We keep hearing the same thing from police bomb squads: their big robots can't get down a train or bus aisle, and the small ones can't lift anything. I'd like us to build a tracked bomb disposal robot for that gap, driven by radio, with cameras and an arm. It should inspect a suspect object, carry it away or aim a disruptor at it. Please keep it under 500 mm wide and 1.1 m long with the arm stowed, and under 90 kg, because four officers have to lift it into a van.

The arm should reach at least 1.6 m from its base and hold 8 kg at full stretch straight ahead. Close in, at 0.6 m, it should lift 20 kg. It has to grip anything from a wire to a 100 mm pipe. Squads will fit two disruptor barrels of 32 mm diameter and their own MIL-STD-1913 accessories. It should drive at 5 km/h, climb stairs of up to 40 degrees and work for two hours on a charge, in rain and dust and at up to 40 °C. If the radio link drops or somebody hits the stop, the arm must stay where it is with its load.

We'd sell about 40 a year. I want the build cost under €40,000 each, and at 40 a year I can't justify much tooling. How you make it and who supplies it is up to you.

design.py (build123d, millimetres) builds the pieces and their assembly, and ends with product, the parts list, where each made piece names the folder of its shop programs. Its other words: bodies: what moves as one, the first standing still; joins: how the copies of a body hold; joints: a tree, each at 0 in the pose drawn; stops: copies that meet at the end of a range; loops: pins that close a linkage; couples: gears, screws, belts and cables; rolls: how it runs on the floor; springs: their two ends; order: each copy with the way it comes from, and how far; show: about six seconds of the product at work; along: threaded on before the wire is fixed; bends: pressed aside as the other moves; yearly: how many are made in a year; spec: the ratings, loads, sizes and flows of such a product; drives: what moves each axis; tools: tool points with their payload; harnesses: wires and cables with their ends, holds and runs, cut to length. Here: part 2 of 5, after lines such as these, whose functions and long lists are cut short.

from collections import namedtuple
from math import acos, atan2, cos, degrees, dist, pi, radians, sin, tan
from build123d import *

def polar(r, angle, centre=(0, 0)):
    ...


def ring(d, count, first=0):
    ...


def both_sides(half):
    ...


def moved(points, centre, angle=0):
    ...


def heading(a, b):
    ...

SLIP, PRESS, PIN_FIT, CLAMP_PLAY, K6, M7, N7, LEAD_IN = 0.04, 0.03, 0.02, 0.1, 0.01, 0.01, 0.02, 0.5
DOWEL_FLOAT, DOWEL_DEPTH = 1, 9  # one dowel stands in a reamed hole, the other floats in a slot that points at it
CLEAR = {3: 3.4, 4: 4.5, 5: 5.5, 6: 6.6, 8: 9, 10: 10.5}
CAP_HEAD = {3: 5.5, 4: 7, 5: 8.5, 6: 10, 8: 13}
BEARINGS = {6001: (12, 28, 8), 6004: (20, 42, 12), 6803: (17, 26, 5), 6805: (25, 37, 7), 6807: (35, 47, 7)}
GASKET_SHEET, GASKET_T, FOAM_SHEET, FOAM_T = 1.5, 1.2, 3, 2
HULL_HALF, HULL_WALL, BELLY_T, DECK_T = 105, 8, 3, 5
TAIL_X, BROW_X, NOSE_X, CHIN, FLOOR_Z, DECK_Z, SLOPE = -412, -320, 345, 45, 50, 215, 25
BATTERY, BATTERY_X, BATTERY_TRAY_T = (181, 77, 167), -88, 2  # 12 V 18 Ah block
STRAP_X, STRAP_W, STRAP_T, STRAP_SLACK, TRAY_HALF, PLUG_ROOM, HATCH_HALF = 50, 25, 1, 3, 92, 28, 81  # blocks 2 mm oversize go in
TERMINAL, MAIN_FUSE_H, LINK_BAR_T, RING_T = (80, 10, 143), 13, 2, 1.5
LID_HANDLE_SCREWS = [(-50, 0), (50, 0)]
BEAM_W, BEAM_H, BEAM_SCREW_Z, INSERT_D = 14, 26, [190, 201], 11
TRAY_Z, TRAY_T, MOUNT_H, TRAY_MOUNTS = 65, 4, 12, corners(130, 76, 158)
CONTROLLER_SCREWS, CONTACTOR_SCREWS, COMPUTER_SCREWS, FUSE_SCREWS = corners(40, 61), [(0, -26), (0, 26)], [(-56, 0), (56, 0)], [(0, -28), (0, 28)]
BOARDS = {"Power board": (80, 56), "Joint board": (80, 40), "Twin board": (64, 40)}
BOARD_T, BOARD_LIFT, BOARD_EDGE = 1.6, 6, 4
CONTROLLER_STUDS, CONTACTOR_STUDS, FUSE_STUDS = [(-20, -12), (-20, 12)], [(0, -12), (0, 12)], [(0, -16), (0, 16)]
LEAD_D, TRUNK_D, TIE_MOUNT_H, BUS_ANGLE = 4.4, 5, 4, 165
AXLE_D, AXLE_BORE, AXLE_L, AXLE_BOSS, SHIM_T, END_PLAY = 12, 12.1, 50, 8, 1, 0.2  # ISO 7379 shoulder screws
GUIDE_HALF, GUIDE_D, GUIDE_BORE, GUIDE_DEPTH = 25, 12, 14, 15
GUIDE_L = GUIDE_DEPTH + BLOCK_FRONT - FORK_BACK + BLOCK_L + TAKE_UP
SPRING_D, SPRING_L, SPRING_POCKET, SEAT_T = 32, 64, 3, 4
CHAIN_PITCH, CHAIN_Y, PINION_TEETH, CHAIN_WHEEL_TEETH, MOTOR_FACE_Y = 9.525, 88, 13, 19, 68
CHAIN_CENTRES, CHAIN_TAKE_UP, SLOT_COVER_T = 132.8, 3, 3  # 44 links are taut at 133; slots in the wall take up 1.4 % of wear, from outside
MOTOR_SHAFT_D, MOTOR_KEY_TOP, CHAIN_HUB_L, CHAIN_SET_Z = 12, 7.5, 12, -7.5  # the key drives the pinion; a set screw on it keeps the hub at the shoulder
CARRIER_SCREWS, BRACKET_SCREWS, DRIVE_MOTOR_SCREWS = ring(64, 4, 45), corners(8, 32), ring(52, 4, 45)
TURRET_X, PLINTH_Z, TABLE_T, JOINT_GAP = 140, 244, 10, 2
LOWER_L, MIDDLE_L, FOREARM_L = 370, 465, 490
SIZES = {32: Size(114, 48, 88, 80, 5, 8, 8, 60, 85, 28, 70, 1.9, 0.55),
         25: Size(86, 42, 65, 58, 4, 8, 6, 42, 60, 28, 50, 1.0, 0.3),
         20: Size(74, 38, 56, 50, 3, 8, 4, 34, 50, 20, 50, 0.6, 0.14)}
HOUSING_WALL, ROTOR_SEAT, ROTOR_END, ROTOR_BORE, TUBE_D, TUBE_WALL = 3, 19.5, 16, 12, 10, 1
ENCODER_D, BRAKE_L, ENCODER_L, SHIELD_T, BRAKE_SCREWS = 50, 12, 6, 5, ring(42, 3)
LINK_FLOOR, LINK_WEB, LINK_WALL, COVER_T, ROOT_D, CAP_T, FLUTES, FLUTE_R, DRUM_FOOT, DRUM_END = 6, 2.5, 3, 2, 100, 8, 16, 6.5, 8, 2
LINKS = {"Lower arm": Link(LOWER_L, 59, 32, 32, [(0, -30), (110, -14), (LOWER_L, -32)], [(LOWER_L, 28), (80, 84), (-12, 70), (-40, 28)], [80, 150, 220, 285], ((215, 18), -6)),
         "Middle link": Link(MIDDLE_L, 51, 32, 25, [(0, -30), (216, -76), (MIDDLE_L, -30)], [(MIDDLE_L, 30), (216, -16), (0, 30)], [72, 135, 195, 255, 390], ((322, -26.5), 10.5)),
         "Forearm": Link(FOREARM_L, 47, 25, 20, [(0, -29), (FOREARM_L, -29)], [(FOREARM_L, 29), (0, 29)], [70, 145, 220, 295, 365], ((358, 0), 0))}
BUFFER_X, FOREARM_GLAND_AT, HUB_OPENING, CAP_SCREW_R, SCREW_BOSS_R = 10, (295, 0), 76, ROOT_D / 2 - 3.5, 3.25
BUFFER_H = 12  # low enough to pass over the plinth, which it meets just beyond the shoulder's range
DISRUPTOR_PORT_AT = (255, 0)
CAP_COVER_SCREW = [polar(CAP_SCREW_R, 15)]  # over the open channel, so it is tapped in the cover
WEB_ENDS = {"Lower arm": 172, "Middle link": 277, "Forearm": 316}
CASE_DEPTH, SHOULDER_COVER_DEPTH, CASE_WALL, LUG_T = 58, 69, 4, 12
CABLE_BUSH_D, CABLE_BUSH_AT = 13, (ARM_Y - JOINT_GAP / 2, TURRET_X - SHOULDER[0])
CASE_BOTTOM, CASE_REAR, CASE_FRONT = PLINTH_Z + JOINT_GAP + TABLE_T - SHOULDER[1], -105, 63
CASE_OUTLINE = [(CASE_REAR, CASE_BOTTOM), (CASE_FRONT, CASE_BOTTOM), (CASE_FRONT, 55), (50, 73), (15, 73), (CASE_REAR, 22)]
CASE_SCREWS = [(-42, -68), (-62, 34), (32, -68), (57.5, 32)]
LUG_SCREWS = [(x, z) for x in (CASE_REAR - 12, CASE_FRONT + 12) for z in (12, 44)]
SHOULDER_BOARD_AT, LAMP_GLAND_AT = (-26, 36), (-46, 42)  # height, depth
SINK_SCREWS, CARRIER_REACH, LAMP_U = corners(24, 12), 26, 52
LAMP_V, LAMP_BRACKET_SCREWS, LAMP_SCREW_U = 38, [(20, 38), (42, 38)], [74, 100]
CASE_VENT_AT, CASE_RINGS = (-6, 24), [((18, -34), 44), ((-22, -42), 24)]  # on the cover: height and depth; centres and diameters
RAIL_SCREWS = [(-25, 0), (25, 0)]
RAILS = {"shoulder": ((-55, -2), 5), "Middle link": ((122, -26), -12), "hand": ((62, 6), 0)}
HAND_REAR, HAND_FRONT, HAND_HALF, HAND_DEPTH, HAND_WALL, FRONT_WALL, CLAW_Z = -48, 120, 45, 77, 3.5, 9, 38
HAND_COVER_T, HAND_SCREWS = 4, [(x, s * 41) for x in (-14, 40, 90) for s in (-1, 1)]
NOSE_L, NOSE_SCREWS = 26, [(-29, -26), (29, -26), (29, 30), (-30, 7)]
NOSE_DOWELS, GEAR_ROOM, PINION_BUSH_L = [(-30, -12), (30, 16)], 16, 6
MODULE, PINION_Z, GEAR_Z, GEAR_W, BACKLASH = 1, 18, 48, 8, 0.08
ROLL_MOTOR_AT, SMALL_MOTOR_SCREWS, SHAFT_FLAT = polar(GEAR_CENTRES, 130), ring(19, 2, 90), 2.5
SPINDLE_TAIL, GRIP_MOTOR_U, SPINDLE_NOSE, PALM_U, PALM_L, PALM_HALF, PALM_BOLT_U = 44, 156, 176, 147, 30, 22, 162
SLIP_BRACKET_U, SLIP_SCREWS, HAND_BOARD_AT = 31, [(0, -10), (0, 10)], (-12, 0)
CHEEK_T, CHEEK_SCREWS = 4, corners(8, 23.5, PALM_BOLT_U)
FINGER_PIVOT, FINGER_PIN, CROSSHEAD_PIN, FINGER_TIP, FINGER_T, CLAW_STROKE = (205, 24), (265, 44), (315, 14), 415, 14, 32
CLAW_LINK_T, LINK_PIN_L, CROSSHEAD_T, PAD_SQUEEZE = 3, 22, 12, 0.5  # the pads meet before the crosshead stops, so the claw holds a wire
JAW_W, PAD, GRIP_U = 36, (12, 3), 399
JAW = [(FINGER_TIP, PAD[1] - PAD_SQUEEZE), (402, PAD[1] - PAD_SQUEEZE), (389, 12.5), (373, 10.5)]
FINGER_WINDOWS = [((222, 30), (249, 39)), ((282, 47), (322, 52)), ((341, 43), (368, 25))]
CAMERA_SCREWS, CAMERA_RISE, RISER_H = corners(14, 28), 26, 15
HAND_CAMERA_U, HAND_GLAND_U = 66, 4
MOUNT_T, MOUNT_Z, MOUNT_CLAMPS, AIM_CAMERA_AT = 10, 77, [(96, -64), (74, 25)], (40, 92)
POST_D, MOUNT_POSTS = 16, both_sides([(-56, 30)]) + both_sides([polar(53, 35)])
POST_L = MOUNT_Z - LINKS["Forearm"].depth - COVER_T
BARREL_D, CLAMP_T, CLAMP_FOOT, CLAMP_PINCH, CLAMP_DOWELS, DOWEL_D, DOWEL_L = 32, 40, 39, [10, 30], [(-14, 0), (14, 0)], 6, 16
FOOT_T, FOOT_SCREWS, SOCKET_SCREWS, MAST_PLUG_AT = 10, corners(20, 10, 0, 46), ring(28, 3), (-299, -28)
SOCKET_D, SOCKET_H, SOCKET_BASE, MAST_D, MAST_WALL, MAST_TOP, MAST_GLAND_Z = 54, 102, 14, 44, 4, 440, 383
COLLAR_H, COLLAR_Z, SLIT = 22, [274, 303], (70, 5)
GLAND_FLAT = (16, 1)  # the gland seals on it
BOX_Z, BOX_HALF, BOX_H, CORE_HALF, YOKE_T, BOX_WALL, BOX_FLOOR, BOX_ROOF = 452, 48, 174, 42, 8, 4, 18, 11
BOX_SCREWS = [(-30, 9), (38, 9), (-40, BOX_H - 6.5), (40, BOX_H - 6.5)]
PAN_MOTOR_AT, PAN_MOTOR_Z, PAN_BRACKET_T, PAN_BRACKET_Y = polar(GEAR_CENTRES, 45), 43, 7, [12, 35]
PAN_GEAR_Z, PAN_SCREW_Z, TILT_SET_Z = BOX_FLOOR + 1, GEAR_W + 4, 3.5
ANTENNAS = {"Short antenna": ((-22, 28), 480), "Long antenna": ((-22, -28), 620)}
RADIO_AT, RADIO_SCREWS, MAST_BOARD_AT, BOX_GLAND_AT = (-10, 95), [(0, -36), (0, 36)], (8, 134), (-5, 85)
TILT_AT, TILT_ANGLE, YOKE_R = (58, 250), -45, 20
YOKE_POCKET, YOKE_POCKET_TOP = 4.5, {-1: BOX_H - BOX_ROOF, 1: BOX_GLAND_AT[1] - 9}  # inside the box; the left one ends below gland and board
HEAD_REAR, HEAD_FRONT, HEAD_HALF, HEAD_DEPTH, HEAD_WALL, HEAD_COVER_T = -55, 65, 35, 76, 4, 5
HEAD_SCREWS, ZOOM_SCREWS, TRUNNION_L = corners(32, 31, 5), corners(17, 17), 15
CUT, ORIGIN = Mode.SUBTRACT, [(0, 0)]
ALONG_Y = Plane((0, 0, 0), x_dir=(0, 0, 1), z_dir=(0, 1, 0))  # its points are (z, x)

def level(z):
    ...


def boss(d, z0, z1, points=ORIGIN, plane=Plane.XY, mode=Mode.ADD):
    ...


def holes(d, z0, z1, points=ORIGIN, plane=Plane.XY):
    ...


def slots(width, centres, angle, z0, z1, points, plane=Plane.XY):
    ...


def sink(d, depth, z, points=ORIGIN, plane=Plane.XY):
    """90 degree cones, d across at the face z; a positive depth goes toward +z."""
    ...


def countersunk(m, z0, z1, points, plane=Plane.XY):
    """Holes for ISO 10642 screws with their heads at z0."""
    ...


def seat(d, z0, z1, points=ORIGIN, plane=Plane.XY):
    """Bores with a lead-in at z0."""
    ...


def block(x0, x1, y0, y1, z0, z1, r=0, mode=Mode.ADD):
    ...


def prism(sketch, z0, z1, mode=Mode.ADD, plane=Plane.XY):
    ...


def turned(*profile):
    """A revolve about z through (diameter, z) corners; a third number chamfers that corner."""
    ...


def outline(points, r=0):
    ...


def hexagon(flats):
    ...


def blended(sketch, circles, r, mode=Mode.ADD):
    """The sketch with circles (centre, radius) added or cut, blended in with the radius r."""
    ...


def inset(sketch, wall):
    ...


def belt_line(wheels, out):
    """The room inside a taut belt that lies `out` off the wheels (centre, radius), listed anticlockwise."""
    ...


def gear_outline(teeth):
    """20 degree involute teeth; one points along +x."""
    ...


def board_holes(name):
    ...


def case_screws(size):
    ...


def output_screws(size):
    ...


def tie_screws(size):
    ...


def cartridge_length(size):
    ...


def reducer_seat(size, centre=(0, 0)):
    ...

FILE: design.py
def case_room():
    return blended(inset(outline(CASE_OUTLINE, 8.5 + CASE_WALL), CASE_WALL), [(p, 6) for p in CASE_SCREWS], 8.5, CUT)


def make_shoulder_case():
    top = CASE_BOTTOM + LUG_T
    with BuildPart() as case:
        with BuildSketch() as plan:
            add(outline([(CASE_REAR, top), (CASE_REAR - 19, top), (CASE_REAR - 19, CASE_BOTTOM), (CASE_FRONT + 19, CASE_BOTTOM), (CASE_FRONT + 19, top), (CASE_FRONT, top)] + CASE_OUTLINE[2:]))
            fillet([v for v in plan.vertices() if CASE_REAR - 1 < v.X < CASE_FRONT + 1], 6.5)
        extrude(amount=CASE_DEPTH)
        prism(case_room(), LINK_FLOOR, CASE_DEPTH, CUT)
        reducer_seat(32)
        holes(4, CASE_DEPTH - 12, CASE_DEPTH, CASE_SCREWS)
        holes(CLEAR[6], CASE_BOTTOM, top, [(z, x) for x, z in LUG_SCREWS], ALONG_Y)
        holes(CABLE_BUSH_D, CASE_BOTTOM, CASE_BOTTOM + CASE_WALL, [CABLE_BUSH_AT], ALONG_Y)
        holes(CLEAR[3], CASE_REAR, CASE_REAR + 10, moved(SINK_SCREWS, SHOULDER_BOARD_AT), Plane.YZ)
        holes(8, CASE_FRONT - CASE_WALL, CASE_FRONT, [LAMP_GLAND_AT], Plane.YZ)
    return case.part


def make_shoulder_gasket():
    with BuildPart() as gasket:
        prism(outline(CASE_OUTLINE, 6.5), 0, GASKET_SHEET)
        prism(case_room(), 0, GASKET_SHEET, CUT)
        holes(CLEAR[4], 0, GASKET_SHEET, CASE_SCREWS)
    return gasket.part


def make_shoulder_cover():
    top = SHOULDER_COVER_DEPTH
    with BuildPart() as cover:
        prism(outline(CASE_OUTLINE, 6.5), GASKET_T, top)
        chamfer(cover.edges().group_by(Axis.Z)[-1], 1.5)
        prism(case_room(), 0, top - 5, CUT)
        holes(CLEAR[4], 0, 32, CASE_SCREWS)
        holes(7.5, 32, top, CASE_SCREWS)
        holes(4, top - 5, top, moved(RAIL_SCREWS, *RAILS["shoulder"]))
        holes(5, top - 5, top, LAMP_BRACKET_SCREWS)
        for centre, d in CASE_RINGS:
            holes(d, top - 2, top, [centre])
        holes(8, CASE_REAR, CASE_REAR + CASE_WALL, [CASE_VENT_AT], Plane.YZ)
    return cover.part


def make_board_carrier():
    with BuildPart() as carrier:
        block(-29, 29, -20, 20, 0, 3)
        block(-40, 40, -20, CARRIER_REACH + 20, 3, 8, 2)
        holes(3, 0, 8, SINK_SCREWS)
        holes(3, 3, 8, moved(board_holes("Joint board"), (0, CARRIER_REACH)))
    return carrier.part


def make_heat_sink():
    with BuildPart() as sink_block:
        block(-29, 44, -21, 21, 0, 12, 3)
        for y in (-12, 0, 12):
            block(-30, 45, y - 4, y + 4, 5, 12, mode=CUT)
        holes(CLEAR[3], 0, 5, SINK_SCREWS)
    return sink_block.part


def make_lamp_bracket():
    with BuildPart() as bracket:
        block(8, 112, LAMP_V - 13, LAMP_V + 13, 0, 10, 8)
        holes(CLEAR[5], 0, 10, LAMP_BRACKET_SCREWS + [(u, LAMP_V) for u in LAMP_SCREW_U])
    return bracket.part


# Links

def drum_d(size):
    return SIZES[size].case + 14


def rim_screws(d):
    return ring(d - 6.5, 4, 45)


def cap_screws():
    return [polar(CAP_SCREW_R, a) for a in range(150, 300, 45)]


def cover_screws(name):
    """A row along each edge of the shank."""
    link = LINKS[name]
    return [moved([((x - a[0]) / cos(radians(heading(a, b))), 4.5)], a, heading(a, b))[0]
            for edge in (link.lower, link.upper) for a, b in zip(edge, edge[1:]) for x in link.screws if min(a[0], b[0]) < x <= max(a[0], b[0])]


def mount_posts(name):
    return moved(MOUNT_POSTS, (FOREARM_L, 0)) if name == "Forearm" else []


def link_eyes(link):
    return [((0, 0), ROOT_D / 2), ((link.length, 0), drum_d(link.head) / 2)]


def link_outline(name):
    link, posts = LINKS[name], mount_posts(name)
    with BuildSketch() as plan:
        add(outline(link.lower + link.upper, 14))
        for post in posts[2:]:
            add(belt_line([((link.length, 0), POST_D / 2), (post, POST_D / 2)], 0))
    shape = blended(plan.sketch, link_eyes(link), 12)
    return blended(shape, [(post, POST_D / 2) for post in posts[:2]], 6.5) if posts else shape


def buffer_plane():
    a, b = LINKS["Lower arm"].upper[2:0:-1]
    return Plane((*polar(BUFFER_X - a[0], heading(a, b), a), LINKS["Lower arm"].depth / 2), z_dir=polar(1, heading(a, b) + 90))


def link_room(name):
    link = LINKS[name]
    room = inset(blended(outline(link.lower + link.upper, 14), link_eyes(link), 12), LINK_WALL)
    return blended(room, [(p, SCREW_BOSS_R) for p in link_screws(name)] + [(p, 6) for p in mount_posts(name)[:2]], 6.5, CUT)


def link_web(name):
    """Where the floor is thin: between the root's bolts and the board."""
    with BuildSketch() as web:
        add(link_room(name))
        split(bisect_by=Plane.YZ.offset(ROOT_D / 2 + 2), keep=Keep.TOP)
        split(bisect_by=Plane.YZ.offset(WEB_ENDS[name]), keep=Keep.BOTTOM)
        ends = web.vertices().group_by(Axis.X)
        fillet(ends[0] + ends[-1], 6.5)
    return web.sketch


def link_screws(name):
    """Those of cover, hub cap and drum."""
    link = LINKS[name]
    return cover_screws(name) + cap_screws() + moved(rim_screws(drum_d(link.head)), (link.length, 0), link.board[1])


def make_link(name):
    link = LINKS[name]
    rim = link.depth
    with BuildPart() as arm:
        prism(link_outline(name), 0, rim)
        chamfer(arm.edges().group_by(Axis.Z)[0], 2)
        prism(link_room(name), LINK_FLOOR, rim, CUT)
        prism(link_web(name), LINK_WEB, LINK_FLOOR, CUT)
        reducer_seat(link.head, (link.length, 0))
        seat(20, 0, LINK_FLOOR)
        holes(CLEAR[SIZES[link.root].out_m], 0, LINK_FLOOR, output_screws(link.root))
        holes(3, rim - 10, rim, link_screws(name))
        holes(3, 0, LINK_FLOOR, moved(board_holes("Joint board"), *link.board))
        if name == "Lower arm":
            holes(5, -LINK_WALL, 0, plane=buffer_plane())
        if name == "Forearm":
            holes(6, rim - 20, rim, mount_posts(name))
    return arm.part


def make_link_cover(name):  # it closes the channel to a box from root to head; drum and hub cap stand on it
    link = LINKS[name]
    with BuildPart() as cover:
        prism(link_outline(name), 0, COVER_T)
        holes(SIZES[link.head].case - 4, 0, COVER_T, [(link.length, 0)])
        holes(HUB_OPENING, 0, COVER_T)
        holes(CLEAR[3], 0, COVER_T, link_screws(name))
        holes(3, 0, COVER_T, CAP_COVER_SCREW)
        if name in RAILS:
            holes(CLEAR[4], 0, COVER_T, moved(RAIL_SCREWS, *RAILS[name]))
        if name == "Forearm":
            holes(8.3, 0, COVER_T, [FOREARM_GLAND_AT])
            holes(16.3, 0, COVER_T, [DISRUPTOR_PORT_AT])
            holes(CLEAR[6], 0, COVER_T, mount_posts(name))
    return cover.part


def make_cap_gasket():
    with BuildPart() as gasket:
        boss(ROOT_D, 0, GASKET_SHEET)
        holes(HUB_OPENING + 10, 0, GASKET_SHEET)
        holes(CLEAR[3], 0, GASKET_SHEET, cap_screws() + CAP_COVER_SCREW)
    return gasket.part


def make_hub_cap():
    with BuildPart() as cap:
        turned((0, CAP_T - 2), (HUB_OPENING, CAP_T - 2), (HUB_OPENING, 0), (ROOT_D, 0), (ROOT_D, 3, LEAD_IN), (86, 3), (86, CAP_T, 2), (0, CAP_T))
        holes(CLEAR[3], 0, 3, cap_screws() + CAP_COVER_SCREW)
    return cap.part


def drum_length(name):
    return cartridge_length(LINKS[name].head) + 15 - LINKS[name].depth - COVER_T


def make_drum(name):
    size, length = LINKS[name].head, drum_length(name)
    d, bore = drum_d(size), SIZES[size].case - 4
    with BuildPart() as drum:
        turned((0, length - DRUM_END), (bore, length - DRUM_END), (bore, 0, LEAD_IN), (d, 0), (d, length, 6), (0, length))
        holes(2 * FLUTE_R, DRUM_FOOT, length, ring(d, FLUTES))
        holes(CLEAR[3], 0, DRUM_FOOT, rim_screws(d))
    return drum.part


# Hand and claw

def claw_plane():
    """z along the claw's axis, x the way the fingers open."""
    return Plane((0, 0, CLAW_Z), x_dir=(0, 1, 0), z_dir=(1, 0, 0))


def hand_outline():
    with BuildSketch() as plan:
        add(outline(both_sides([(HAND_REAR, HAND_HALF), (HAND_FRONT, HAND_HALF)])))
        fillet(plan.vertices().group_by(Axis.X)[0], 20)
    return plan.sketch


def hand_room():
    with BuildSketch() as room:
        add(outline(both_sides([(HAND_REAR + HAND_WALL, HAND_HALF - HAND_WALL), (HAND_FRONT - FRONT_WALL, HAND_HALF - HAND_WALL)])))
        fillet(room.vertices().group_by(Axis.X)[0], 20 - HAND_WALL)
        fillet(room.vertices().group_by(Axis.X)[-1], 8.2)
    return blended(room.sketch, [(p, 4) for p in HAND_SCREWS], 8.5, CUT)


def make_hand_housing():
    wall = HAND_FRONT - FRONT_WALL
    with BuildPart() as housing:
        prism(hand_outline(), 0, HAND_DEPTH)
        prism(hand_room(), LINK_FLOOR, HAND_DEPTH, CUT)
        block(SLIP_BRACKET_U + 8, wall, 8.5 - HAND_HALF, HAND_HALF - 8.5, LINK_WEB, LINK_FLOOR, 8.5, CUT)
        seat(20, 0, LINK_FLOOR)
        holes(CLEAR[SIZES[20].out_m], 0, LINK_FLOOR, output_screws(20))
        countersunk(3, 0, LINK_FLOOR, moved(SLIP_SCREWS, (SLIP_BRACKET_U, 0)))
        holes(3, HAND_DEPTH - 10, HAND_DEPTH, HAND_SCREWS)
        seat(BEARINGS[6807][1] - M7, HAND_FRONT, HAND_FRONT - BEARINGS[6807][2], plane=claw_plane())
        holes(43, wall, HAND_FRONT, plane=claw_plane())
        holes(4, wall, HAND_FRONT, NOSE_SCREWS, claw_plane())
        holes(DOWEL_D - PIN_FIT, wall, HAND_FRONT, NOSE_DOWELS, claw_plane())
        holes(10, wall, HAND_FRONT, [ROLL_MOTOR_AT], claw_plane())
        countersunk(3, HAND_FRONT, wall, moved(SMALL_MOTOR_SCREWS, ROLL_MOTOR_AT, heading((0, 0), ROLL_MOTOR_AT)), claw_plane())
        holes(3, HAND_HALF - 2 * HAND_WALL, HAND_HALF, [(CLAW_Z + z, HAND_CAMERA_U + u) for u, z in CAMERA_SCREWS], ALONG_Y)
        holes(8, HAND_HALF - HAND_WALL, HAND_HALF, [(24, HAND_GLAND_U)], ALONG_Y)
    return housing.part


def make_hand_gasket():
    with BuildPart() as gasket:
        prism(hand_outline(), 0, GASKET_SHEET)
        prism(hand_room(), 0, GASKET_SHEET, CUT)
        holes(CLEAR[3], 0, GASKET_SHEET, HAND_SCREWS)
    return gasket.part


def make_hand_cover():
    with BuildPart() as cover:
        prism(hand_outline(), 0, HAND_COVER_T)
        holes(CLEAR[3], 0, HAND_COVER_T, HAND_SCREWS)
        holes(4, 0, HAND_COVER_T, moved(RAIL_SCREWS, *RAILS["hand"]))
        holes(3, 0, HAND_COVER_T, moved(board_holes("Twin board"), HAND_BOARD_AT, 90))
    return cover.part


def make_hand_nose():
    _, bearing, width = BEARINGS[6807]
    with BuildPart() as nose:
        block(-HAND_HALF, HAND_HALF, -CLAW_Z, HAND_DEPTH + GASKET_T + HAND_COVER_T - CLAW_Z, 0, NOSE_L, 5)
        chamfer(nose.edges().group_by(Axis.Z)[-1], 4)
        holes(53, 0, GEAR_ROOM)
        block(-22, 22, -34, 41, 0, GEAR_ROOM, 8.5, CUT)
        block(-41, 0, 13, 41, 0, GEAR_ROOM, 8.5, CUT)
        block(0, 41, -20, 9, 0, GEAR_ROOM, 8.5, CUT)
        seat(bearing - M7, GEAR_ROOM, GEAR_ROOM + width)
        holes(43, GEAR_ROOM, NOSE_L)
        holes(8, GEAR_ROOM, GEAR_ROOM + PINION_BUSH_L + 1, [ROLL_MOTOR_AT])
        seat(DOWEL_D + PIN_FIT, 0, 10, NOSE_DOWELS)
        holes(CLEAR[4], 0, NOSE_L, NOSE_SCREWS)
        holes(7.5, 21.5, NOSE_L, NOSE_SCREWS)
    return nose.part


def spindle_profile(stock):
    journal, gear = BEARINGS[6807][0] + K6 + 2 * stock, HAND_FRONT + 1
    return [(27, SPINDLE_TAIL, LEAD_IN), (30, SPINDLE_TAIL, LEAD_IN), (30, HAND_FRONT - 8), (journal, HAND_FRONT - 8, LEAD_IN), (journal, HAND_FRONT), (38, HAND_FRONT), (38, gear),
            (42, gear), (42, gear + GEAR_W), (38, gear + GEAR_W, 0.8), (38, HAND_FRONT + 16), (journal, HAND_FRONT + 16), (journal, PALM_U - 1), (34 - SLIP, PALM_U), (34 - SLIP, SPINDLE_NOSE, LEAD_IN),
            (10, SPINDLE_NOSE), (10, GRIP_MOTOR_U), (27, GRIP_MOTOR_U)]


def make_roll_spindle(stock=0):
    """`stock` is left on the journals for grinding."""
    with BuildPart() as spindle:
        turned(*spindle_profile(stock))
        prism(gear_outline(GEAR_Z), HAND_FRONT + 1, HAND_FRONT + 1 + GEAR_W)
        holes(27, HAND_FRONT, GRIP_MOTOR_U)
        holes(CLEAR[3], GRIP_MOTOR_U, SPINDLE_NOSE, SMALL_MOTOR_SCREWS)
        for side in (-1, 1):
            holes(5, side * 17, side * 7.5, [(0, PALM_BOLT_U)], Plane.YZ)
    return spindle.part


def pinion_bore():
    with BuildSketch() as bore:
        Circle(3 + SLIP / 2)
        split(bisect_by=Plane.YZ.offset(SHAFT_FLAT + SLIP / 4), keep=Keep.BOTTOM)
    return bore.sketch


def make_pinion():  # the bore's flat carries the torque, the set screw only keeps it in place
    with BuildPart() as pinion:
        prism(gear_outline(PINION_Z), 0, GEAR_W)
        boss(15, GEAR_W, GEAR_W + 6)
        prism(pinion_bore(), 0, GEAR_W + 6, CUT)
        sink(6 + 2 * LEAD_IN, -1.2, GEAR_W + 6)
        holes(3, 0, 8, [(0, GEAR_W + 3)], Plane.YZ)
    return pinion.part


def make_slip_ring_bracket():
    foot = LINK_FLOOR - CLAW_Z
    with BuildPart() as bracket:
        block(-14, 14, foot, 0, -4, 4)
        boss(28, -4, 4)
        seat(22.1, 4, -4)
        holes(3, foot, foot + 9, SLIP_SCREWS, ALONG_Y)
        holes(3, 10, 14, plane=ALONG_Y)
    return bracket.part


def make_palm():
    with BuildPart() as palm:
        block(-30, 30, -PALM_HALF, PALM_HALF, PALM_U, PALM_U + PALM_L, 3)
        seat(34, PALM_U, PALM_U + PALM_L)
        holes(CLEAR[5], -30, 30, [(0, PALM_BOLT_U)], Plane.YZ)
        for side in (-1, 1):
            holes(4, side * PALM_HALF, side * (PALM_HALF - 11), CHEEK_SCREWS, ALONG_Y)
    return palm.part


def make_cheek():
    u, room = CROSSHEAD_PIN[0], (CROSSHEAD_T + END_PLAY) / 2
    with BuildPart() as cheek:
        prism(outline(both_sides([(PALM_U + 1, 30), (214, 37), (234, 11), (u + 16, 11)]), 5), 0, CHEEK_T)
        block(u - CLAW_STROKE - room, u + room, -5.15, 5.15, 0, CHEEK_T, mode=CUT)
        block(184, 222, -10, 10, 0, CHEEK_T, 8, CUT)
        holes(CLEAR[4], 0, CHEEK_T, CHEEK_SCREWS)
        holes(8 - PIN_FIT, 0, CHEEK_T, both_sides([FINGER_PIVOT]))
    return cheek.part


def make_finger():
    with BuildPart() as finger:
        with BuildSketch() as plan:
            add(outline([(196, 9), (266, 33), (322, 42), *JAW[::-1], (FINGER_TIP, 13), (390, 23), (330, 64), (262, 57), (188, 32)]))
            fillet([v for v in plan.vertices() if v.X < JAW[3][0] - 1 or v.Y > JAW[2][1] + 1], 9)
            fillet(plan.vertices().sort_by_distance(JAW[2])[0], 6.5)
        extrude(amount=JAW_W / 2, both=True)
        for z in (-JAW_W / 2, FINGER_T / 2):
            block(0, JAW[3][0], 0, 70, z, z + (JAW_W - FINGER_T) / 2, mode=CUT)
        for a, b in FINGER_WINDOWS:
            prism(belt_line([(a, 5.5), (b, 5.5)], 0), -JAW_W / 2, JAW_W / 2, CUT)
        seat(8.05, FINGER_T / 2, -FINGER_T / 2, [FINGER_PIVOT])
        seat(6.05, FINGER_T / 2, -FINGER_T / 2, [FINGER_PIN])
    return finger.part


def make_finger_pad():
    with BuildPart() as pad:
        block(-PAD[0] / 2, PAD[0] / 2, -JAW_W / 2, JAW_W / 2, -PAD[1], 0, 2)
    return pad.part


def make_finger_spacer():
    length = PALM_HALF - FINGER_T / 2 - END_PLAY / 2
    with BuildPart() as spacer:
        turned((8.1, 0), (18, 0, LEAD_IN), (18, length, LEAD_IN), (8.1, length, LEAD_IN))
    return spacer.part


def make_crosshead():
    pin, t, guide = CROSSHEAD_PIN[1], FINGER_T / 2, PALM_HALF + CHEEK_T
    with BuildPart() as crosshead:
        prism(outline(both_sides([(-pin - 6, t), (-5, t), (-5, guide), (5, guide), (5, t), (pin + 6, t)]), 2.2), -CROSSHEAD_T / 2, CROSSHEAD_T / 2)
        holes(8, -CROSSHEAD_T / 2, CROSSHEAD_T / 2)
        seat(6.05, t, -t, [(0, -pin), (0, pin)], ALONG_Y)
    return crosshead.part


def make_claw_link():
    ends = [(0, 0), (dist(FINGER_PIN, CROSSHEAD_PIN), 0)]
    with BuildPart() as link:
        prism(belt_line([(p, 6.5) for p in ends], 0), -CLAW_LINK_T / 2, CLAW_LINK_T / 2)
        holes(6 - PIN_FIT, -CLAW_LINK_T / 2, CLAW_LINK_T / 2, ends)
    return link.part


def make_camera_riser():
    with BuildPart() as riser:
        block(-24, 24, -33, 33, 0, RISER_H, 5)
        block(-17, 17, -21, 21, 0, RISER_H, 7, CUT)
        holes(CLEAR[3], 0, RISER_H, CAMERA_SCREWS)
    return riser.part


def pinch_ears(x, heights, thickness, half=12):
    """Slit and M5 pinch screws of a clamp whose ears point toward -x."""
    block(x - 12, 0, -2.75, 2.75, 0, thickness, mode=CUT)
    holes(CLEAR[5], 0, half, [(z, x) for z in heights], ALONG_Y)
    holes(5, -half, 0, [(z, x) for z in heights], ALONG_Y)


def make_mount_post():
    with BuildPart() as post:
        turned((CLEAR[6], 0), (POST_D, 0, 0.3), (POST_D, POST_L, 0.3), (CLEAR[6], POST_L))
    return post.part


def make_mount_plate():
    with BuildPart() as plate:
        prism(outline([(-64, -37), (-18, -58), (34, -58), (70, -75), (118, -75), (118, -53), (58, -14), (58, 2), (96, 14), (96, 36), (59, 48), (59, 126), (21, 126), (21, 58), (-18, 58), (-64, 37),
                       (-64, 23), (-51, 14), (-51, -14), (-64, -23)], 6), 0, MOUNT_T)
        holes(drum_d(20) + 1, 0, MOUNT_T)
        slots(24, 26, 90, 0, MOUNT_T, [AIM_CAMERA_AT])
        holes(CLEAR[6], 0, MOUNT_T, MOUNT_POSTS)
        holes(CLEAR[8], 0, MOUNT_T, MOUNT_CLAMPS)
        holes(DOWEL_D - PIN_FIT, 0, MOUNT_T, [p for centre in MOUNT_CLAMPS for p in moved(CLAMP_DOWELS, centre)])
        holes(3, 0, MOUNT_T, moved(CAMERA_SCREWS, AIM_CAMERA_AT))
    return plate.part


def make_barrel_clamp():  # two dowels keep its aim, and the one in the round hole takes the recoil
    dowels = [(0, CLAMP_T / 2 + u) for u, _ in CLAMP_DOWELS]
    with BuildPart() as clamp:
        prism(blended(outline(both_sides([(-35, 12), (-8, 12), (8, 8), (CLAMP_FOOT, 8)]), 1), [((0, 0), BARREL_D / 2 + 4)], 6.5), 0, CLAMP_T)
        holes(BARREL_D + CLAMP_PLAY, 0, CLAMP_T)
        pinch_ears(-29, CLAMP_PINCH, CLAMP_T)
        holes(8, CLAMP_FOOT - 19, CLAMP_FOOT, [(0, CLAMP_T / 2)], Plane.YZ)
        holes(DOWEL_D + PIN_FIT, CLAMP_FOOT - DOWEL_DEPTH, CLAMP_FOOT, dowels[:1], Plane.YZ)
        slots(DOWEL_D + SLIP, DOWEL_FLOAT, 90, CLAMP_FOOT - DOWEL_DEPTH, CLAMP_FOOT, dowels[1:], Plane.YZ)
    return clamp.part


# Mast

def make_mast_foot():
    with BuildPart() as foot:
        with BuildSketch() as plan:
            add(outline([(-29, -29), (29, -29), (29, 65), (-29, 65)]))
            fillet(plan.vertices().group_by(Axis.Y)[0], 28)
            fillet(plan.vertices().group_by(Axis.Y)[-1], 8)
        extrude(amount=FOOT_T)
        holes(CLEAR[5], 0, FOOT_T, FOOT_SCREWS)
        countersunk(5, 0, FOOT_T, SOCKET_SCREWS)
    return foot.part


def make_mast_socket():
    with BuildPart() as socket:
        turned((0, 0), (SOCKET_D, 0, LEAD_IN), (SOCKET_D, SOCKET_H, 1), (MAST_D + 2 * CLAMP_PLAY, SOCKET_H, 1), (MAST_D + 2 * CLAMP_PLAY, SOCKET_BASE), (0, SOCKET_BASE))
        holes(5, 0, SOCKET_BASE, SOCKET_SCREWS)
        with BuildSketch(Plane.YZ):
            with Locations((0, SOCKET_H)):
                SlotOverall(2 * SLIT[0], SLIT[1], rotation=90)
        extrude(amount=-SOCKET_D, mode=CUT)
    return socket.part


def make_mast_collar():
    with BuildPart() as collar:
        prism(blended(outline(both_sides([(-52, 12), (0, 12)]), 2), [((0, 0), SOCKET_D / 2 + 8)], 6.5), 0, COLLAR_H)
        holes(SOCKET_D + CLAMP_PLAY, 0, COLLAR_H)
        pinch_ears(-44, [COLLAR_H / 2], COLLAR_H)
    return collar.part


def make_mast_tube():
    foot = DECK_Z + FOOT_T + SOCKET_BASE
    with BuildPart() as tube:
        boss(MAST_D, foot - MAST_TOP, 0)
        holes(MAST_D - 2 * MAST_WALL, foot - MAST_TOP, 0)
        holes(8, -MAST_D, 0, [(0, MAST_GLAND_Z - MAST_TOP)], Plane.YZ)
        block(-MAST_D, GLAND_FLAT[1] - MAST_D / 2, -10, 10, MAST_GLAND_Z - MAST_TOP - GLAND_FLAT[0] / 2, MAST_GLAND_Z - MAST_TOP + GLAND_FLAT[0] / 2, mode=CUT)
        holes(CLEAR[4], -MAST_D, MAST_D, [(-12, 0)], ALONG_Y)
    return tube.part


def make_mast_spigot():
    plug, journal, box = MAST_D - 2 * MAST_WALL - 0.2, BEARINGS[6805][0] + K6, BOX_Z - MAST_TOP
    with BuildPart() as spigot:
        turned((14, -25, 1), (plug, -25, 1), (plug, 0), (58, 0, 4), (58, box - 2, LEAD_IN), (28, box - 2), (28, box), (journal, box), (journal, box + 13),
               (24 - SLIP, box + 13.5), (24 - SLIP, box + 35, LEAD_IN), (14, box + 35, 1))
        holes(4, -MAST_D, MAST_D, [(-12, 0)], ALONG_Y)
        holes(4, -12, -6, [(box + PAN_GEAR_Z + PAN_SCREW_Z, 0)], ALONG_Y)  # for the pan gear
    return spigot.part


def make_pan_gear():
    with BuildPart() as gear:
        prism(gear_outline(GEAR_Z), 0, GEAR_W)
        boss(28, -5, 0)
        boss(36, GEAR_W, GEAR_W + 8)
        seat(24, -5, GEAR_W + 8)
        holes(CLEAR[4], 0, 18, [(0, PAN_SCREW_Z)], Plane.YZ)
    return gear.part


def box_outline():
    return [(-BOX_HALF, BOX_H), (-BOX_HALF, 12), (12 - BOX_HALF, 0), (BOX_HALF, 0), (BOX_HALF, BOX_H)]

def make_radio_box():
    inside, (_, bearing, width) = BOX_HALF - BOX_WALL, BEARINGS[6805]
    with BuildPart() as box:
        prism(outline(box_outline(), 3), -CORE_HALF, CORE_HALF)
        block(-inside, inside, BOX_FLOOR, BOX_H - BOX_ROOF, -CORE_HALF, CORE_HALF, 10.5, CUT)
        seat(bearing - M7, 0, 2 * width, plane=ALONG_Y)
        holes(33, 0, BOX_FLOOR, plane=ALONG_Y)
        for side in (-1, 1):
            holes(3, side * CORE_HALF, side * (CORE_HALF - 11), BOX_SCREWS)
        holes(12, BOX_H - BOX_ROOF, BOX_H, [(-y, x) for (x, y), _ in ANTENNAS.values()], ALONG_Y)
        holes(CLEAR[4], -BOX_HALF, -inside, [(z, -y) for y, z in moved(RADIO_SCREWS, RADIO_AT)], Plane.YZ)
        countersunk(3, BOX_HALF, inside, [(PAN_MOTOR_Z - PAN_BRACKET_T / 2, -y) for y in PAN_BRACKET_Y], Plane.YZ)
        holes(22.3, inside, BOX_HALF, [(80, 12)], Plane.YZ)  # for the loudspeaker
    return box.part


def make_yoke(side):
    """A side of the radio box; side -1 is the right one, whose outer face is at +z."""
    outer, inside = -side * YOKE_T, BOX_HALF - BOX_WALL
    with BuildPart() as yoke:
        with BuildSketch() as plan:
            with BuildLine():
                FilletPolyline(polar(YOKE_R, 152, TILT_AT), (-4, BOX_H), (-20, BOX_H), radius=8.5)
                FilletPolyline((-20, BOX_H), *box_outline(), radius=3)
                FilletPolyline((BOX_HALF, BOX_H), (BOX_HALF, BOX_H + 10), polar(YOKE_R, -26, TILT_AT), radius=8.5)
                CenterArc(TILT_AT, YOKE_R, -26, 178)
            make_face()
        extrude(plan.sketch, YOKE_T, dir=(0, 0, -side))
        chamfer(yoke.edges().filter_by_position(Axis.Z, outer - 0.1, outer + 0.1), 2.5)
        countersunk(3, outer, 0, BOX_SCREWS)
        block(-inside, inside, BOX_FLOOR, YOKE_POCKET_TOP[side], -YOKE_POCKET, YOKE_POCKET, 10.5, CUT)
        if side < 0:
            seat(6, 0, outer, [TILT_AT])
            holes(4, TILT_AT[0], TILT_AT[0] + YOKE_R, [(TILT_AT[1], TILT_SET_Z)], Plane.YZ)
            for z in (88, 101, 118):
                block(-BOX_HALF, BOX_HALF, z - 2.5, z + 2.5, outer - 1.5, outer, mode=CUT)
        else:
            seat(18, 0, outer, [TILT_AT])
            holes(3, 0, outer, moved(board_holes("Twin board"), MAST_BOARD_AT))
            holes(8, 0, outer, [BOX_GLAND_AT])
    return yoke.part


def make_pan_bracket():
    wall = BOX_HALF - BOX_WALL
    with BuildPart() as bracket:
        block(10, wall, 7, 40, -PAN_BRACKET_T, 0, 2)
        seat(10, 0, -PAN_BRACKET_T, [PAN_MOTOR_AT])
        countersunk(3, -PAN_BRACKET_T, 0, moved(SMALL_MOTOR_SCREWS, PAN_MOTOR_AT))
        holes(3, wall - 9, wall, [(y, -PAN_BRACKET_T / 2) for y in PAN_BRACKET_Y], Plane.YZ)
    return bracket.part


def head_outline():
    return outline(both_sides([(HEAD_REAR, HEAD_HALF), (HEAD_FRONT, HEAD_HALF)]), 6)


def make_camera_head():
    wall, lens = HEAD_FRONT - HEAD_WALL, (0, (HEAD_DEPTH + HEAD_WALL) / 2)
    room = outline(both_sides([(HEAD_REAR + HEAD_WALL, HEAD_HALF - HEAD_WALL), (wall, HEAD_HALF - HEAD_WALL)]), 8.5)
    with BuildPart() as head:
        prism(head_outline(), 0, HEAD_DEPTH)
        chamfer(head.edges().group_by(Axis.Z)[0], 2)
        prism(blended(room, [(p, 4) for p in HEAD_SCREWS], 8.5, CUT), HEAD_WALL, HEAD_DEPTH, CUT)
        holes(10, 0, HEAD_WALL)
        countersunk(3, 0, HEAD_WALL, SMALL_MOTOR_SCREWS)
        holes(3, HEAD_DEPTH - 10, HEAD_DEPTH, HEAD_SCREWS)
        holes(30, wall, HEAD_FRONT, [lens], Plane.YZ)
        holes(CLEAR[3], wall, HEAD_FRONT, moved(ZOOM_SCREWS, lens), Plane.YZ)
    return head.part


def make_head_cover():
    with BuildPart() as cover:
        prism(head_outline(), 0, HEAD_COVER_T)
        boss(24, HEAD_COVER_T, HEAD_COVER_T + 0.8)
        boss(16 - SLIP, HEAD_COVER_T, TRUNNION_L)
        chamfer(cover.edges().group_by(Axis.Z)[-1], LEAD_IN)
        holes(8, 0, TRUNNION_L)
        holes(11, 0, TRUNNION_L - 6)  # keeps the wires off the gland's thread
        sink(15, 2, 0)
        countersunk(3, HEAD_COVER_T, 0, HEAD_SCREWS)
    return cover.part


def make_board(name):
    x, y = BOARDS[name]
    with BuildPart() as board:
        block(-x / 2, x / 2, -y / 2, y / 2, 0, BOARD_T)
        holes(3.2, 0, BOARD_T, board_holes(name))
    return board.part


# Standard parts

def key_socket(flats, top, depth):
    prism(hexagon(flats), top - depth, top, CUT)


def make_cap_screw(m, length):
    with BuildPart() as screw:
        turned((0, -length), (m, -length, 0.1 * m), (m, 0), (CAP_HEAD[m], 0), (CAP_HEAD[m], m, 0.1 * m), (0, m))
        key_socket(0.8 * m, m, 0.55 * m)
    return screw.part


def make_button_screw(m, length):
    head = (1.9 if m <= 5 else 1.75) * m
    with BuildPart() as screw:
        turned((0, -length), (m, -length, 0.1 * m), (m, 0), (head, 0), (head, 0.1 * m), (0.8 * head, 0.36 * m), (0.8 * m, 0.55 * m), (0, 0.55 * m))
        key_socket(0.63 * m, 0.55 * m, 0.35 * m)
    return screw.part


def make_sunk_screw(m, length):
    with BuildPart() as screw:
        turned((0, -length), (m, -length, 0.1 * m), (m, -0.62 * m), (2.24 * m, 0), (0, 0))
        key_socket(0.63 * m, 0, 0.44 * m)
    return screw.part


def make_hex_screw(m, length):
    with BuildPart() as screw:
        turned((0, -length), (m, -length, 0.1 * m), (m, 0), (0, 0))
        prism(hexagon(CAP_HEAD[m]), 0, 0.66 * m)
    return screw.part


def make_set_screw(m, length):
    with BuildPart() as screw:
        turned((0, -length), (m, -length, 0.12 * m), (m, 0), (0, 0))
        key_socket(0.5 * m, 0, 0.5 * m)
    return screw.part


def make_shoulder_screw(length):
    with BuildPart() as screw:
        turned((0, -length - 16), (10, -length - 16, 1), (10, -length), (AXLE_D, -length), (AXLE_D, 0), (18, 0), (18, 8, 1), (0, 8))
        key_socket(6, 8, 5)
    return screw.part


def make_nut(m, flats, height):
    with BuildPart() as nut:
        prism(hexagon(flats), 0, height)
        holes(m, 0, height)
    return nut.part


def make_ring(bore, outside, height):
    with BuildPart() as part:
        boss(outside, 0, height)
        holes(bore, 0, height)
    return part.part


def make_dowel(d, length):
    with BuildPart() as pin:
        turned((0, 0), (d, 0, 0.6), (d, length, 0.6), (0, length))
    return pin.part


def make_key(length):
    with BuildPart() as key:
        with BuildSketch(Plane.YZ):
            SlotOverall(length, 6, rotation=90)
        extrude(amount=6)
    return key.part


def make_bearing_ring(number, outer):
    bore, outside, width = BEARINGS[number]
    race = bore + 0.32 * (outside - bore)
    return make_ring(race + 0.1, outside, width) if outer else make_ring(bore, race, width)


def make_die_spring():
    coils, mean_r = 10.5, 12.1
    pitch = SPRING_L / coils
    with BuildPart() as spring:
        with BuildLine() as path:
            Helix(pitch, SPRING_L, mean_r)
        with BuildSketch(Plane.XZ):
            with Locations((mean_r, 0)):
                Rectangle(6.8, 4)
        sweep(path=path.line, is_frenet=True)
        split(bisect_by=Plane.XY, keep=Keep.TOP)
        split(bisect_by=level(SPRING_L), keep=Keep.BOTTOM)
    return spring.part


def make_vent():
    with BuildPart() as vent:
        turned((0, -6), (8, -6), (8, 0), (16, 0), (16, 7, 1.5), (0, 7))
        prism(hexagon(17), 0, 3)
        holes(4, -6, 3)
    return vent.part


def make_thread_insert():  # its knurl bites into the wall, and the bolt draws its flange against the inside
    with BuildPart() as insert:
        turned((0, -5), (12, -5), (12, -2), (17, -2), (17, 0), (INSERT_D + PRESS, 0), (INSERT_D + PRESS, HULL_WALL - 0.2, 0.3), (8, HULL_WALL - 0.2), (8, -4), (0, -4))
    return insert.part


def make_guide_rod():
    with BuildPart() as rod:
        add(make_dowel(GUIDE_D, GUIDE_L))
        holes(6, GUIDE_L - 18, GUIDE_L)
    return rod.part


def make_gland(cable):
    with BuildPart() as gland:
        turned((0, -6), (8, -6), (8, 0), (10.5, 0), (10.5, 12, 2), (0, 12))
        prism(hexagon(11), 0, 3)
        holes(cable, -6, 12)
    return gland.part


def make_tie_mount():
    with BuildPart() as mount:
        block(-6.5, 6.5, -6.5, 6.5, 0, 1)
        block(-4, 4, -2.5, 2.5, 1, TIE_MOUNT_H)
        block(-2, 2, -3, 3, 1, 2.8, mode=CUT)
    return mount.part


def make_eye_bolt():
    with BuildPart() as eye:
        turned((0, -13), (6, -13), (6, 0), (20, 0), (14, 7), (0, 7))
        with Locations(Pos(0, 0, 18) * Rot(90, 0, 0)):
            Torus(14, 4)
    return eye.part


def make_star_knob():
    with BuildPart() as knob:
        turned((0, -24), (8, -24), (8, 0), (20, 0), (20, 10), (38, 15), (38, 28, 3), (0, 28))
        holes(12, 10, 28, ring(44, 7))
    return knob.part


def make_lid_handle():
    with BuildPart() as handle:
        prism(outline([(-62, 0), (-38, 0), (-32, 14), (32, 14), (38, 0), (62, 0), (48, 22), (-48, 22)], 2), -11, 11, plane=Plane.XZ)
        holes(5, 0, 12, LID_HANDLE_SCREWS)
    return handle.part


def make_rubber_mount():
    with BuildPart() as mount:
        boss(15, 0, MOUNT_H)
        holes(4, 0, 5.6)
        holes(4, MOUNT_H - 5.6, MOUNT_H)
    return mount.part


def make_buffer():
    with BuildPart() as buffer:
        turned((0, -6), (5, -6), (5, 0), (22, 0), (14, BUFFER_H, 3), (0, BUFFER_H))
    return buffer.part


def make_cable_bush():
    with BuildPart() as bush:
        turned((CABLE_BUSH_D - 1, 0), (CABLE_BUSH_D + 0.1, 0, 0.2), (CABLE_BUSH_D + 0.1, CASE_WALL), (15, CASE_WALL), (15, CASE_WALL + 0.6), (CABLE_BUSH_D - 1, CASE_WALL + 0.6, LEAD_IN))
    return bush.part


def make_tilt_bush():
    with BuildPart() as bush:
        turned((16, -1), (24, -1), (24, 0), (18 + PRESS, 0), (18 + PRESS, YOKE_T, 0.3), (16, YOKE_T))
    return bush.part


# Bought drive units

def chain_radius(teeth):
    return CHAIN_PITCH / 2 / sin(pi / teeth)


def make_chain_wheel(teeth, bore, key, hub, z0, z1):
    r = chain_radius(teeth)
    with BuildPart() as wheel:
        boss(2 * r + 5, -2.65, 2.65)
        holes(6.5, -3, 3, ring(2 * r, teeth))
        boss(hub, z0, z1)
        holes(bore, z0, z1)
        block(0, bore / 2 + 0.47 * key, -key / 2, key / 2, z0, z1, mode=CUT)
    return wheel.part


def make_chain_pinion():
    with BuildPart() as pinion:
        add(make_chain_wheel(PINION_TEETH, MOTOR_SHAFT_D, 4, 26, -CHAIN_HUB_L, 4))
        holes(4, 0, 13, [(0, CHAIN_SET_Z)], Plane.YZ)
    return pinion.part


def make_chain():
    wheels = [((0, 0), chain_radius(CHAIN_WHEEL_TEETH)), ((CHAIN_CENTRES, 0), chain_radius(PINION_TEETH))]
    with BuildPart() as chain:
        prism(belt_line(wheels, 4), -5, 5)
        prism(belt_line(wheels, -4), -5, 5, CUT)
        prism(belt_line(wheels, 2.5), -2.85, 2.85, CUT)
    return chain.part


def make_drive_motor():
    with BuildPart() as motor:
        turned((0, -160), (66, -160, 3), (66, -128), (72, -128), (72, -52), (68, -52), (68, -48), (72, -48), (72, 0, 1), (40 - SLIP, 0), (40 - SLIP, 3), (15.1, 3), (15.1, -20), (0, -20))
        holes(5, -13, 0, DRIVE_MOTOR_SCREWS)
    return motor.part


def make_drive_motor_shaft():
    end, shoulder = MOTOR_SHAFT_D - SLIP / 2, CHAIN_Y - MOTOR_FACE_Y - CHAIN_HUB_L
    with BuildPart() as shaft:
        turned((0, -20), (15, -20), (15, shoulder), (end, shoulder), (end, 25, LEAD_IN), (0, 25))
        block(0, MOTOR_KEY_TOP, -2, 2, shoulder + 1, 23)
    return shaft.part


def make_reducer_case(size):
    s, front = SIZES[size], JOINT_GAP + LINK_FLOOR
    with BuildPart() as case:
        turned((s.output, 3), (s.pilot - SLIP, 3, LEAD_IN), (s.pilot - SLIP, front), (s.case, front, LEAD_IN), (s.case, s.length, LEAD_IN), (s.output, s.length),
               (s.output, 18), (s.output + 6, 15), (s.output, 12))
        holes(s.case_m, front, front + 13, case_screws(size))
        holes(3, s.length - 10, s.length, tie_screws(size))
    return case.part


def make_flexspline(size):
    s = SIZES[size]
    d = s.output - 0.1
    with BuildPart() as output:
        turned((TUBE_D + SLIP, -3), (20 - SLIP, -3, LEAD_IN), (20 - SLIP, 0), (d, 0), (d, 12), (d + 6, 15), (d, 18), (d, s.length - 3), (d - 2, s.length - 3), (d - 2, 18), (TUBE_D + SLIP, 18))
        holes(s.out_m, 0, 16, output_screws(size))
    return output.part


def make_wave_generator(size):
    return make_ring(ROTOR_END, SIZES[size].output - 2.3, 14)


def make_stator(size):
    s = SIZES[size]
    with BuildPart() as stator:
        boss(s.stator - SLIP, 0, s.stack)
        holes(0.62 * s.stator, 0, s.stack)
        holes(0.08 * s.stator, 0, s.stack, ring(0.68 * s.stator, 12, 15))
    return stator.part


def make_rotor(size):
    return make_ring(ROTOR_SEAT, 0.62 * SIZES[size].stator - 1, SIZES[size].stack - 4)


def make_brake(size):
    d = SIZES[size].brake
    with BuildPart() as brake:
        turned((24, 0), (d, 0), (d, BRAKE_L), (24, BRAKE_L), (24, 5), (36, 5), (36, 2), (24, 2))
        holes(CLEAR[3], 0, BRAKE_L, BRAKE_SCREWS)
    return brake.part


def make_brake_disc():
    with BuildPart() as disc:
        turned((ROTOR_END, 1), (22, 1), (22, 2.2), (35, 2.2), (35, 4.8), (22, 4.8), (22, BRAKE_L), (ROTOR_END, BRAKE_L))
    return disc.part


def make_encoder():
    with BuildPart() as encoder:
        boss(ENCODER_D, 0, ENCODER_L)
        holes(31, 0, ENCODER_L)
        holes(CLEAR[3], 0, ENCODER_L, BRAKE_SCREWS)
    return encoder.part


def make_small_motor(length):
    with BuildPart() as motor:
        turned((0, -length), (24, -length, 1), (24, -28), (26, -28), (26, 0, LEAD_IN), (10 - SLIP, 0), (10 - SLIP, 2), (6.1, 2), (6.1, -10), (0, -10))
        holes(3, -8, 0, SMALL_MOTOR_SCREWS)
    return motor.part


def make_small_motor_shaft(length, flat=4):
    with BuildPart() as shaft:
        turned((0, -10), (6, -10), (6, length, 0.3), (0, length))
        block(SHAFT_FLAT, 4, -3, 3, flat, length, mode=CUT)
    return shaft.part


def make_roll_motor_shaft():  # it runs in a bush on each side of the pinion, so the gearhead carries only torque
    with BuildPart() as shaft:
        add(make_small_motor_shaft(24, FRONT_WALL + 1))
        boss(2 * SHAFT_FLAT, 24, FRONT_WALL + GEAR_ROOM + PINION_BUSH_L)
    return shaft.part


def make_claw_screw():
    length = CROSSHEAD_PIN[0] + 10 - GRIP_MOTOR_U
    with BuildPart() as screw:
        turned((0, -10), (6, -10), (6, 2.1), (8, 2.1), (8, length, 1), (0, length))
    return screw.part


def make_slip_ring():
    with BuildPart() as stator:
        turned((0, -24), (22, -24, 1), (22, -0.5), (8.1, -0.5), (8.1, -18), (0, -18))
    return stator.part


def make_slip_ring_rotor():
    with BuildPart() as rotor:
        turned((0, -18), (8, -18), (8, 0), (27 - SLIP, 0), (27 - SLIP, 8, LEAD_IN), (0, 8))
    return rotor.part


# Bought electrics and fittings

def make_battery():
    x, y = BATTERY[0] / 2, BATTERY[1]
    with BuildPart() as battery:
        block(-x, x, -y, 0, 0, BATTERY[2], 4)
        chamfer(battery.edges().group_by(Axis.Z)[0], 2)
        block(-x, 24 - x, -22, 0, TERMINAL[2], BATTERY[2], mode=CUT)
        block(x - 24, x, -22, 0, TERMINAL[2], BATTERY[2], mode=CUT)
        boss(5, TERMINAL[2], TERMINAL[2] + 9, [(end * TERMINAL[0], -TERMINAL[1]) for end in (-1, 1)])
    return battery.part


def make_battery_strap():  # its slack gives 20 mm for the fingers
    half, top = BATTERY[1], BATTERY[2] + STRAP_SLACK
    with BuildPart() as strap:
        prism(outline([(-half - STRAP_T, -STRAP_T), (half + STRAP_T, -STRAP_T), (half + STRAP_T, top + STRAP_T), (-half - STRAP_T, top + STRAP_T)], 3), -STRAP_W / 2, STRAP_W / 2, plane=Plane.YZ)
        prism(outline([(-half, 0), (half, 0), (half, top), (-half, top)], 2), -STRAP_W / 2, STRAP_W / 2, CUT, Plane.YZ)
    return strap.part


def make_battery_link():
    posts = both_sides([(0, TERMINAL[1])])
    with BuildPart() as bar:
        prism(belt_line([(p, 7) for p in posts], 0), 0, LINK_BAR_T)
        holes(CLEAR[6], 0, LINK_BAR_T, posts)
    return bar.part


def make_main_fuse():  # it stands on the plus post, so no wire is unfused
    with BuildPart() as fuse:
        prism(hexagon(17), 0, MAIN_FUSE_H)
        boss(5, MAIN_FUSE_H, MAIN_FUSE_H + 8)
        holes(5, 0, 11)
    return fuse.part


def make_track_controller():
    with BuildPart() as unit:
        block(-50, 50, -67, 67, 0, 4, 4)
        block(-50, 50, -55, 55, 4, 28, 4)
        for y in range(-42, 43, 12):
            block(0, 50, y - 3, y + 3, 20, 28, mode=CUT)
        boss(5, 28, 38, CONTROLLER_STUDS)
        holes(CLEAR[4], 0, 4, CONTROLLER_SCREWS)
    return unit.part


def make_contactor():
    with BuildPart() as unit:
        block(-10, 10, -32, 32, 0, 4, 6)
        boss(40, 0, 42)
        boss(5, 42, 52, CONTACTOR_STUDS)
        holes(CLEAR[4], 0, 4, CONTACTOR_SCREWS)
    return unit.part


def make_computer():
    with BuildPart() as unit:
        block(-62, 62, -22, 22, 0, 4, 4)
        block(-50, 50, -22, 22, 4, 36, 4)
        holes(CLEAR[4], 0, 4, COMPUTER_SCREWS)
    return unit.part


def make_fuse_holder():
    with BuildPart() as unit:
        block(-12, 12, -35, 35, 0, 16, 4)
        block(-6, 6, -8, 8, 16, 23)
        boss(5, 16, 26, FUSE_STUDS)
        holes(4, 0, 10, FUSE_SCREWS)
    return unit.part


def make_panel_unit(d, height, neck, depth=34, thread=22):
    """A button, knob, capped socket or sensor that a nut holds in a round hole."""
    with BuildPart() as unit:
        turned((0, -depth), (thread - 2, -depth), (thread - 2, -12), (thread, -12), (thread, 0), (thread + 6, 0), (thread + 6, 3), (neck, 3), (neck, height / 2), (d, height / 2), (d, height, height / 6), (0, height))
    return unit.part


def make_key_switch():
    with BuildPart() as switch:
        add(make_panel_unit(26, 14, 24))
        block(-17, 17, -5, 5, 14, 40, 4)
    return switch.part


def make_antenna(length):
    rod = ANTENNAS["Short antenna"][1]
    whip = [(8, rod), (8, length - 24), (18, length - 20), (18, length, 5)] if length > rod else []
    with BuildPart() as antenna:
        turned((0, -BOX_ROOF), (12, -BOX_ROOF), (12, 0), (20, 0), (20, 22), (14, 28), (14, rod, 2), *whip, (0, length))
    return antenna.part


def make_radio():
    with BuildPart() as radio:
        block(-24, 24, -42, 42, 0, 20, 3)
        holes(4, 0, 9, RADIO_SCREWS)
    return radio.part


def make_zoom_camera():
    with BuildPart() as camera:
        block(-21, 21, -21, 21, -40, 0, 2)
        boss(29, 0, HEAD_WALL)
        holes(3, -9, 0, ZOOM_SCREWS)
    return camera.part


def make_lamp_bezel():
    with BuildPart() as bezel:
        block(-28, 28, -36, 36, 0, 14, 10)
        sink(36, -6, 14)
        sink(13, -3, 14, [(0, -27), (0, 27)])
        holes(CLEAR[3], 0, 14, ZOOM_SCREWS)
    return bezel.part


def make_bullet_camera():
    with BuildPart() as camera:
        block(-20, 20, -32, 32, 0, 4, 4)
        for d, x0, x1 in ((38, -44, -36), (46, -36, 66), (34, 66, 72), (40, 72, 94)):
            boss(d, x0, x1, [(0, CAMERA_RISE)], Plane.YZ)
        holes(32, 88, 94, [(0, CAMERA_RISE)], Plane.YZ)
        holes(CLEAR[3], 0, 4, CAMERA_SCREWS)
    return camera.part


def make_turret_camera():
    fins = [p for z in range(14, 70, 10) for p in ((68, z), (60, z), (60, z + 4), (68, z + 4))]
    with BuildPart() as camera:
        turned((0, 0), (68, 0, 8), *fins, (68, 82), (50, 84), (50, 90), (66, 94), (68, 128), (63, 128), (58, 104), (0, 104))
        split(bisect_by=Plane((0, 0, 118), z_dir=(-1, 0, 4)), keep=Keep.BOTTOM)  # the hood is longest on top
        block(-12, 12, -36, -20, 10, 60)
        holes(5, -36, -23, [(u - LAMP_U, 0) for u in LAMP_SCREW_U], ALONG_Y)
    return camera.part
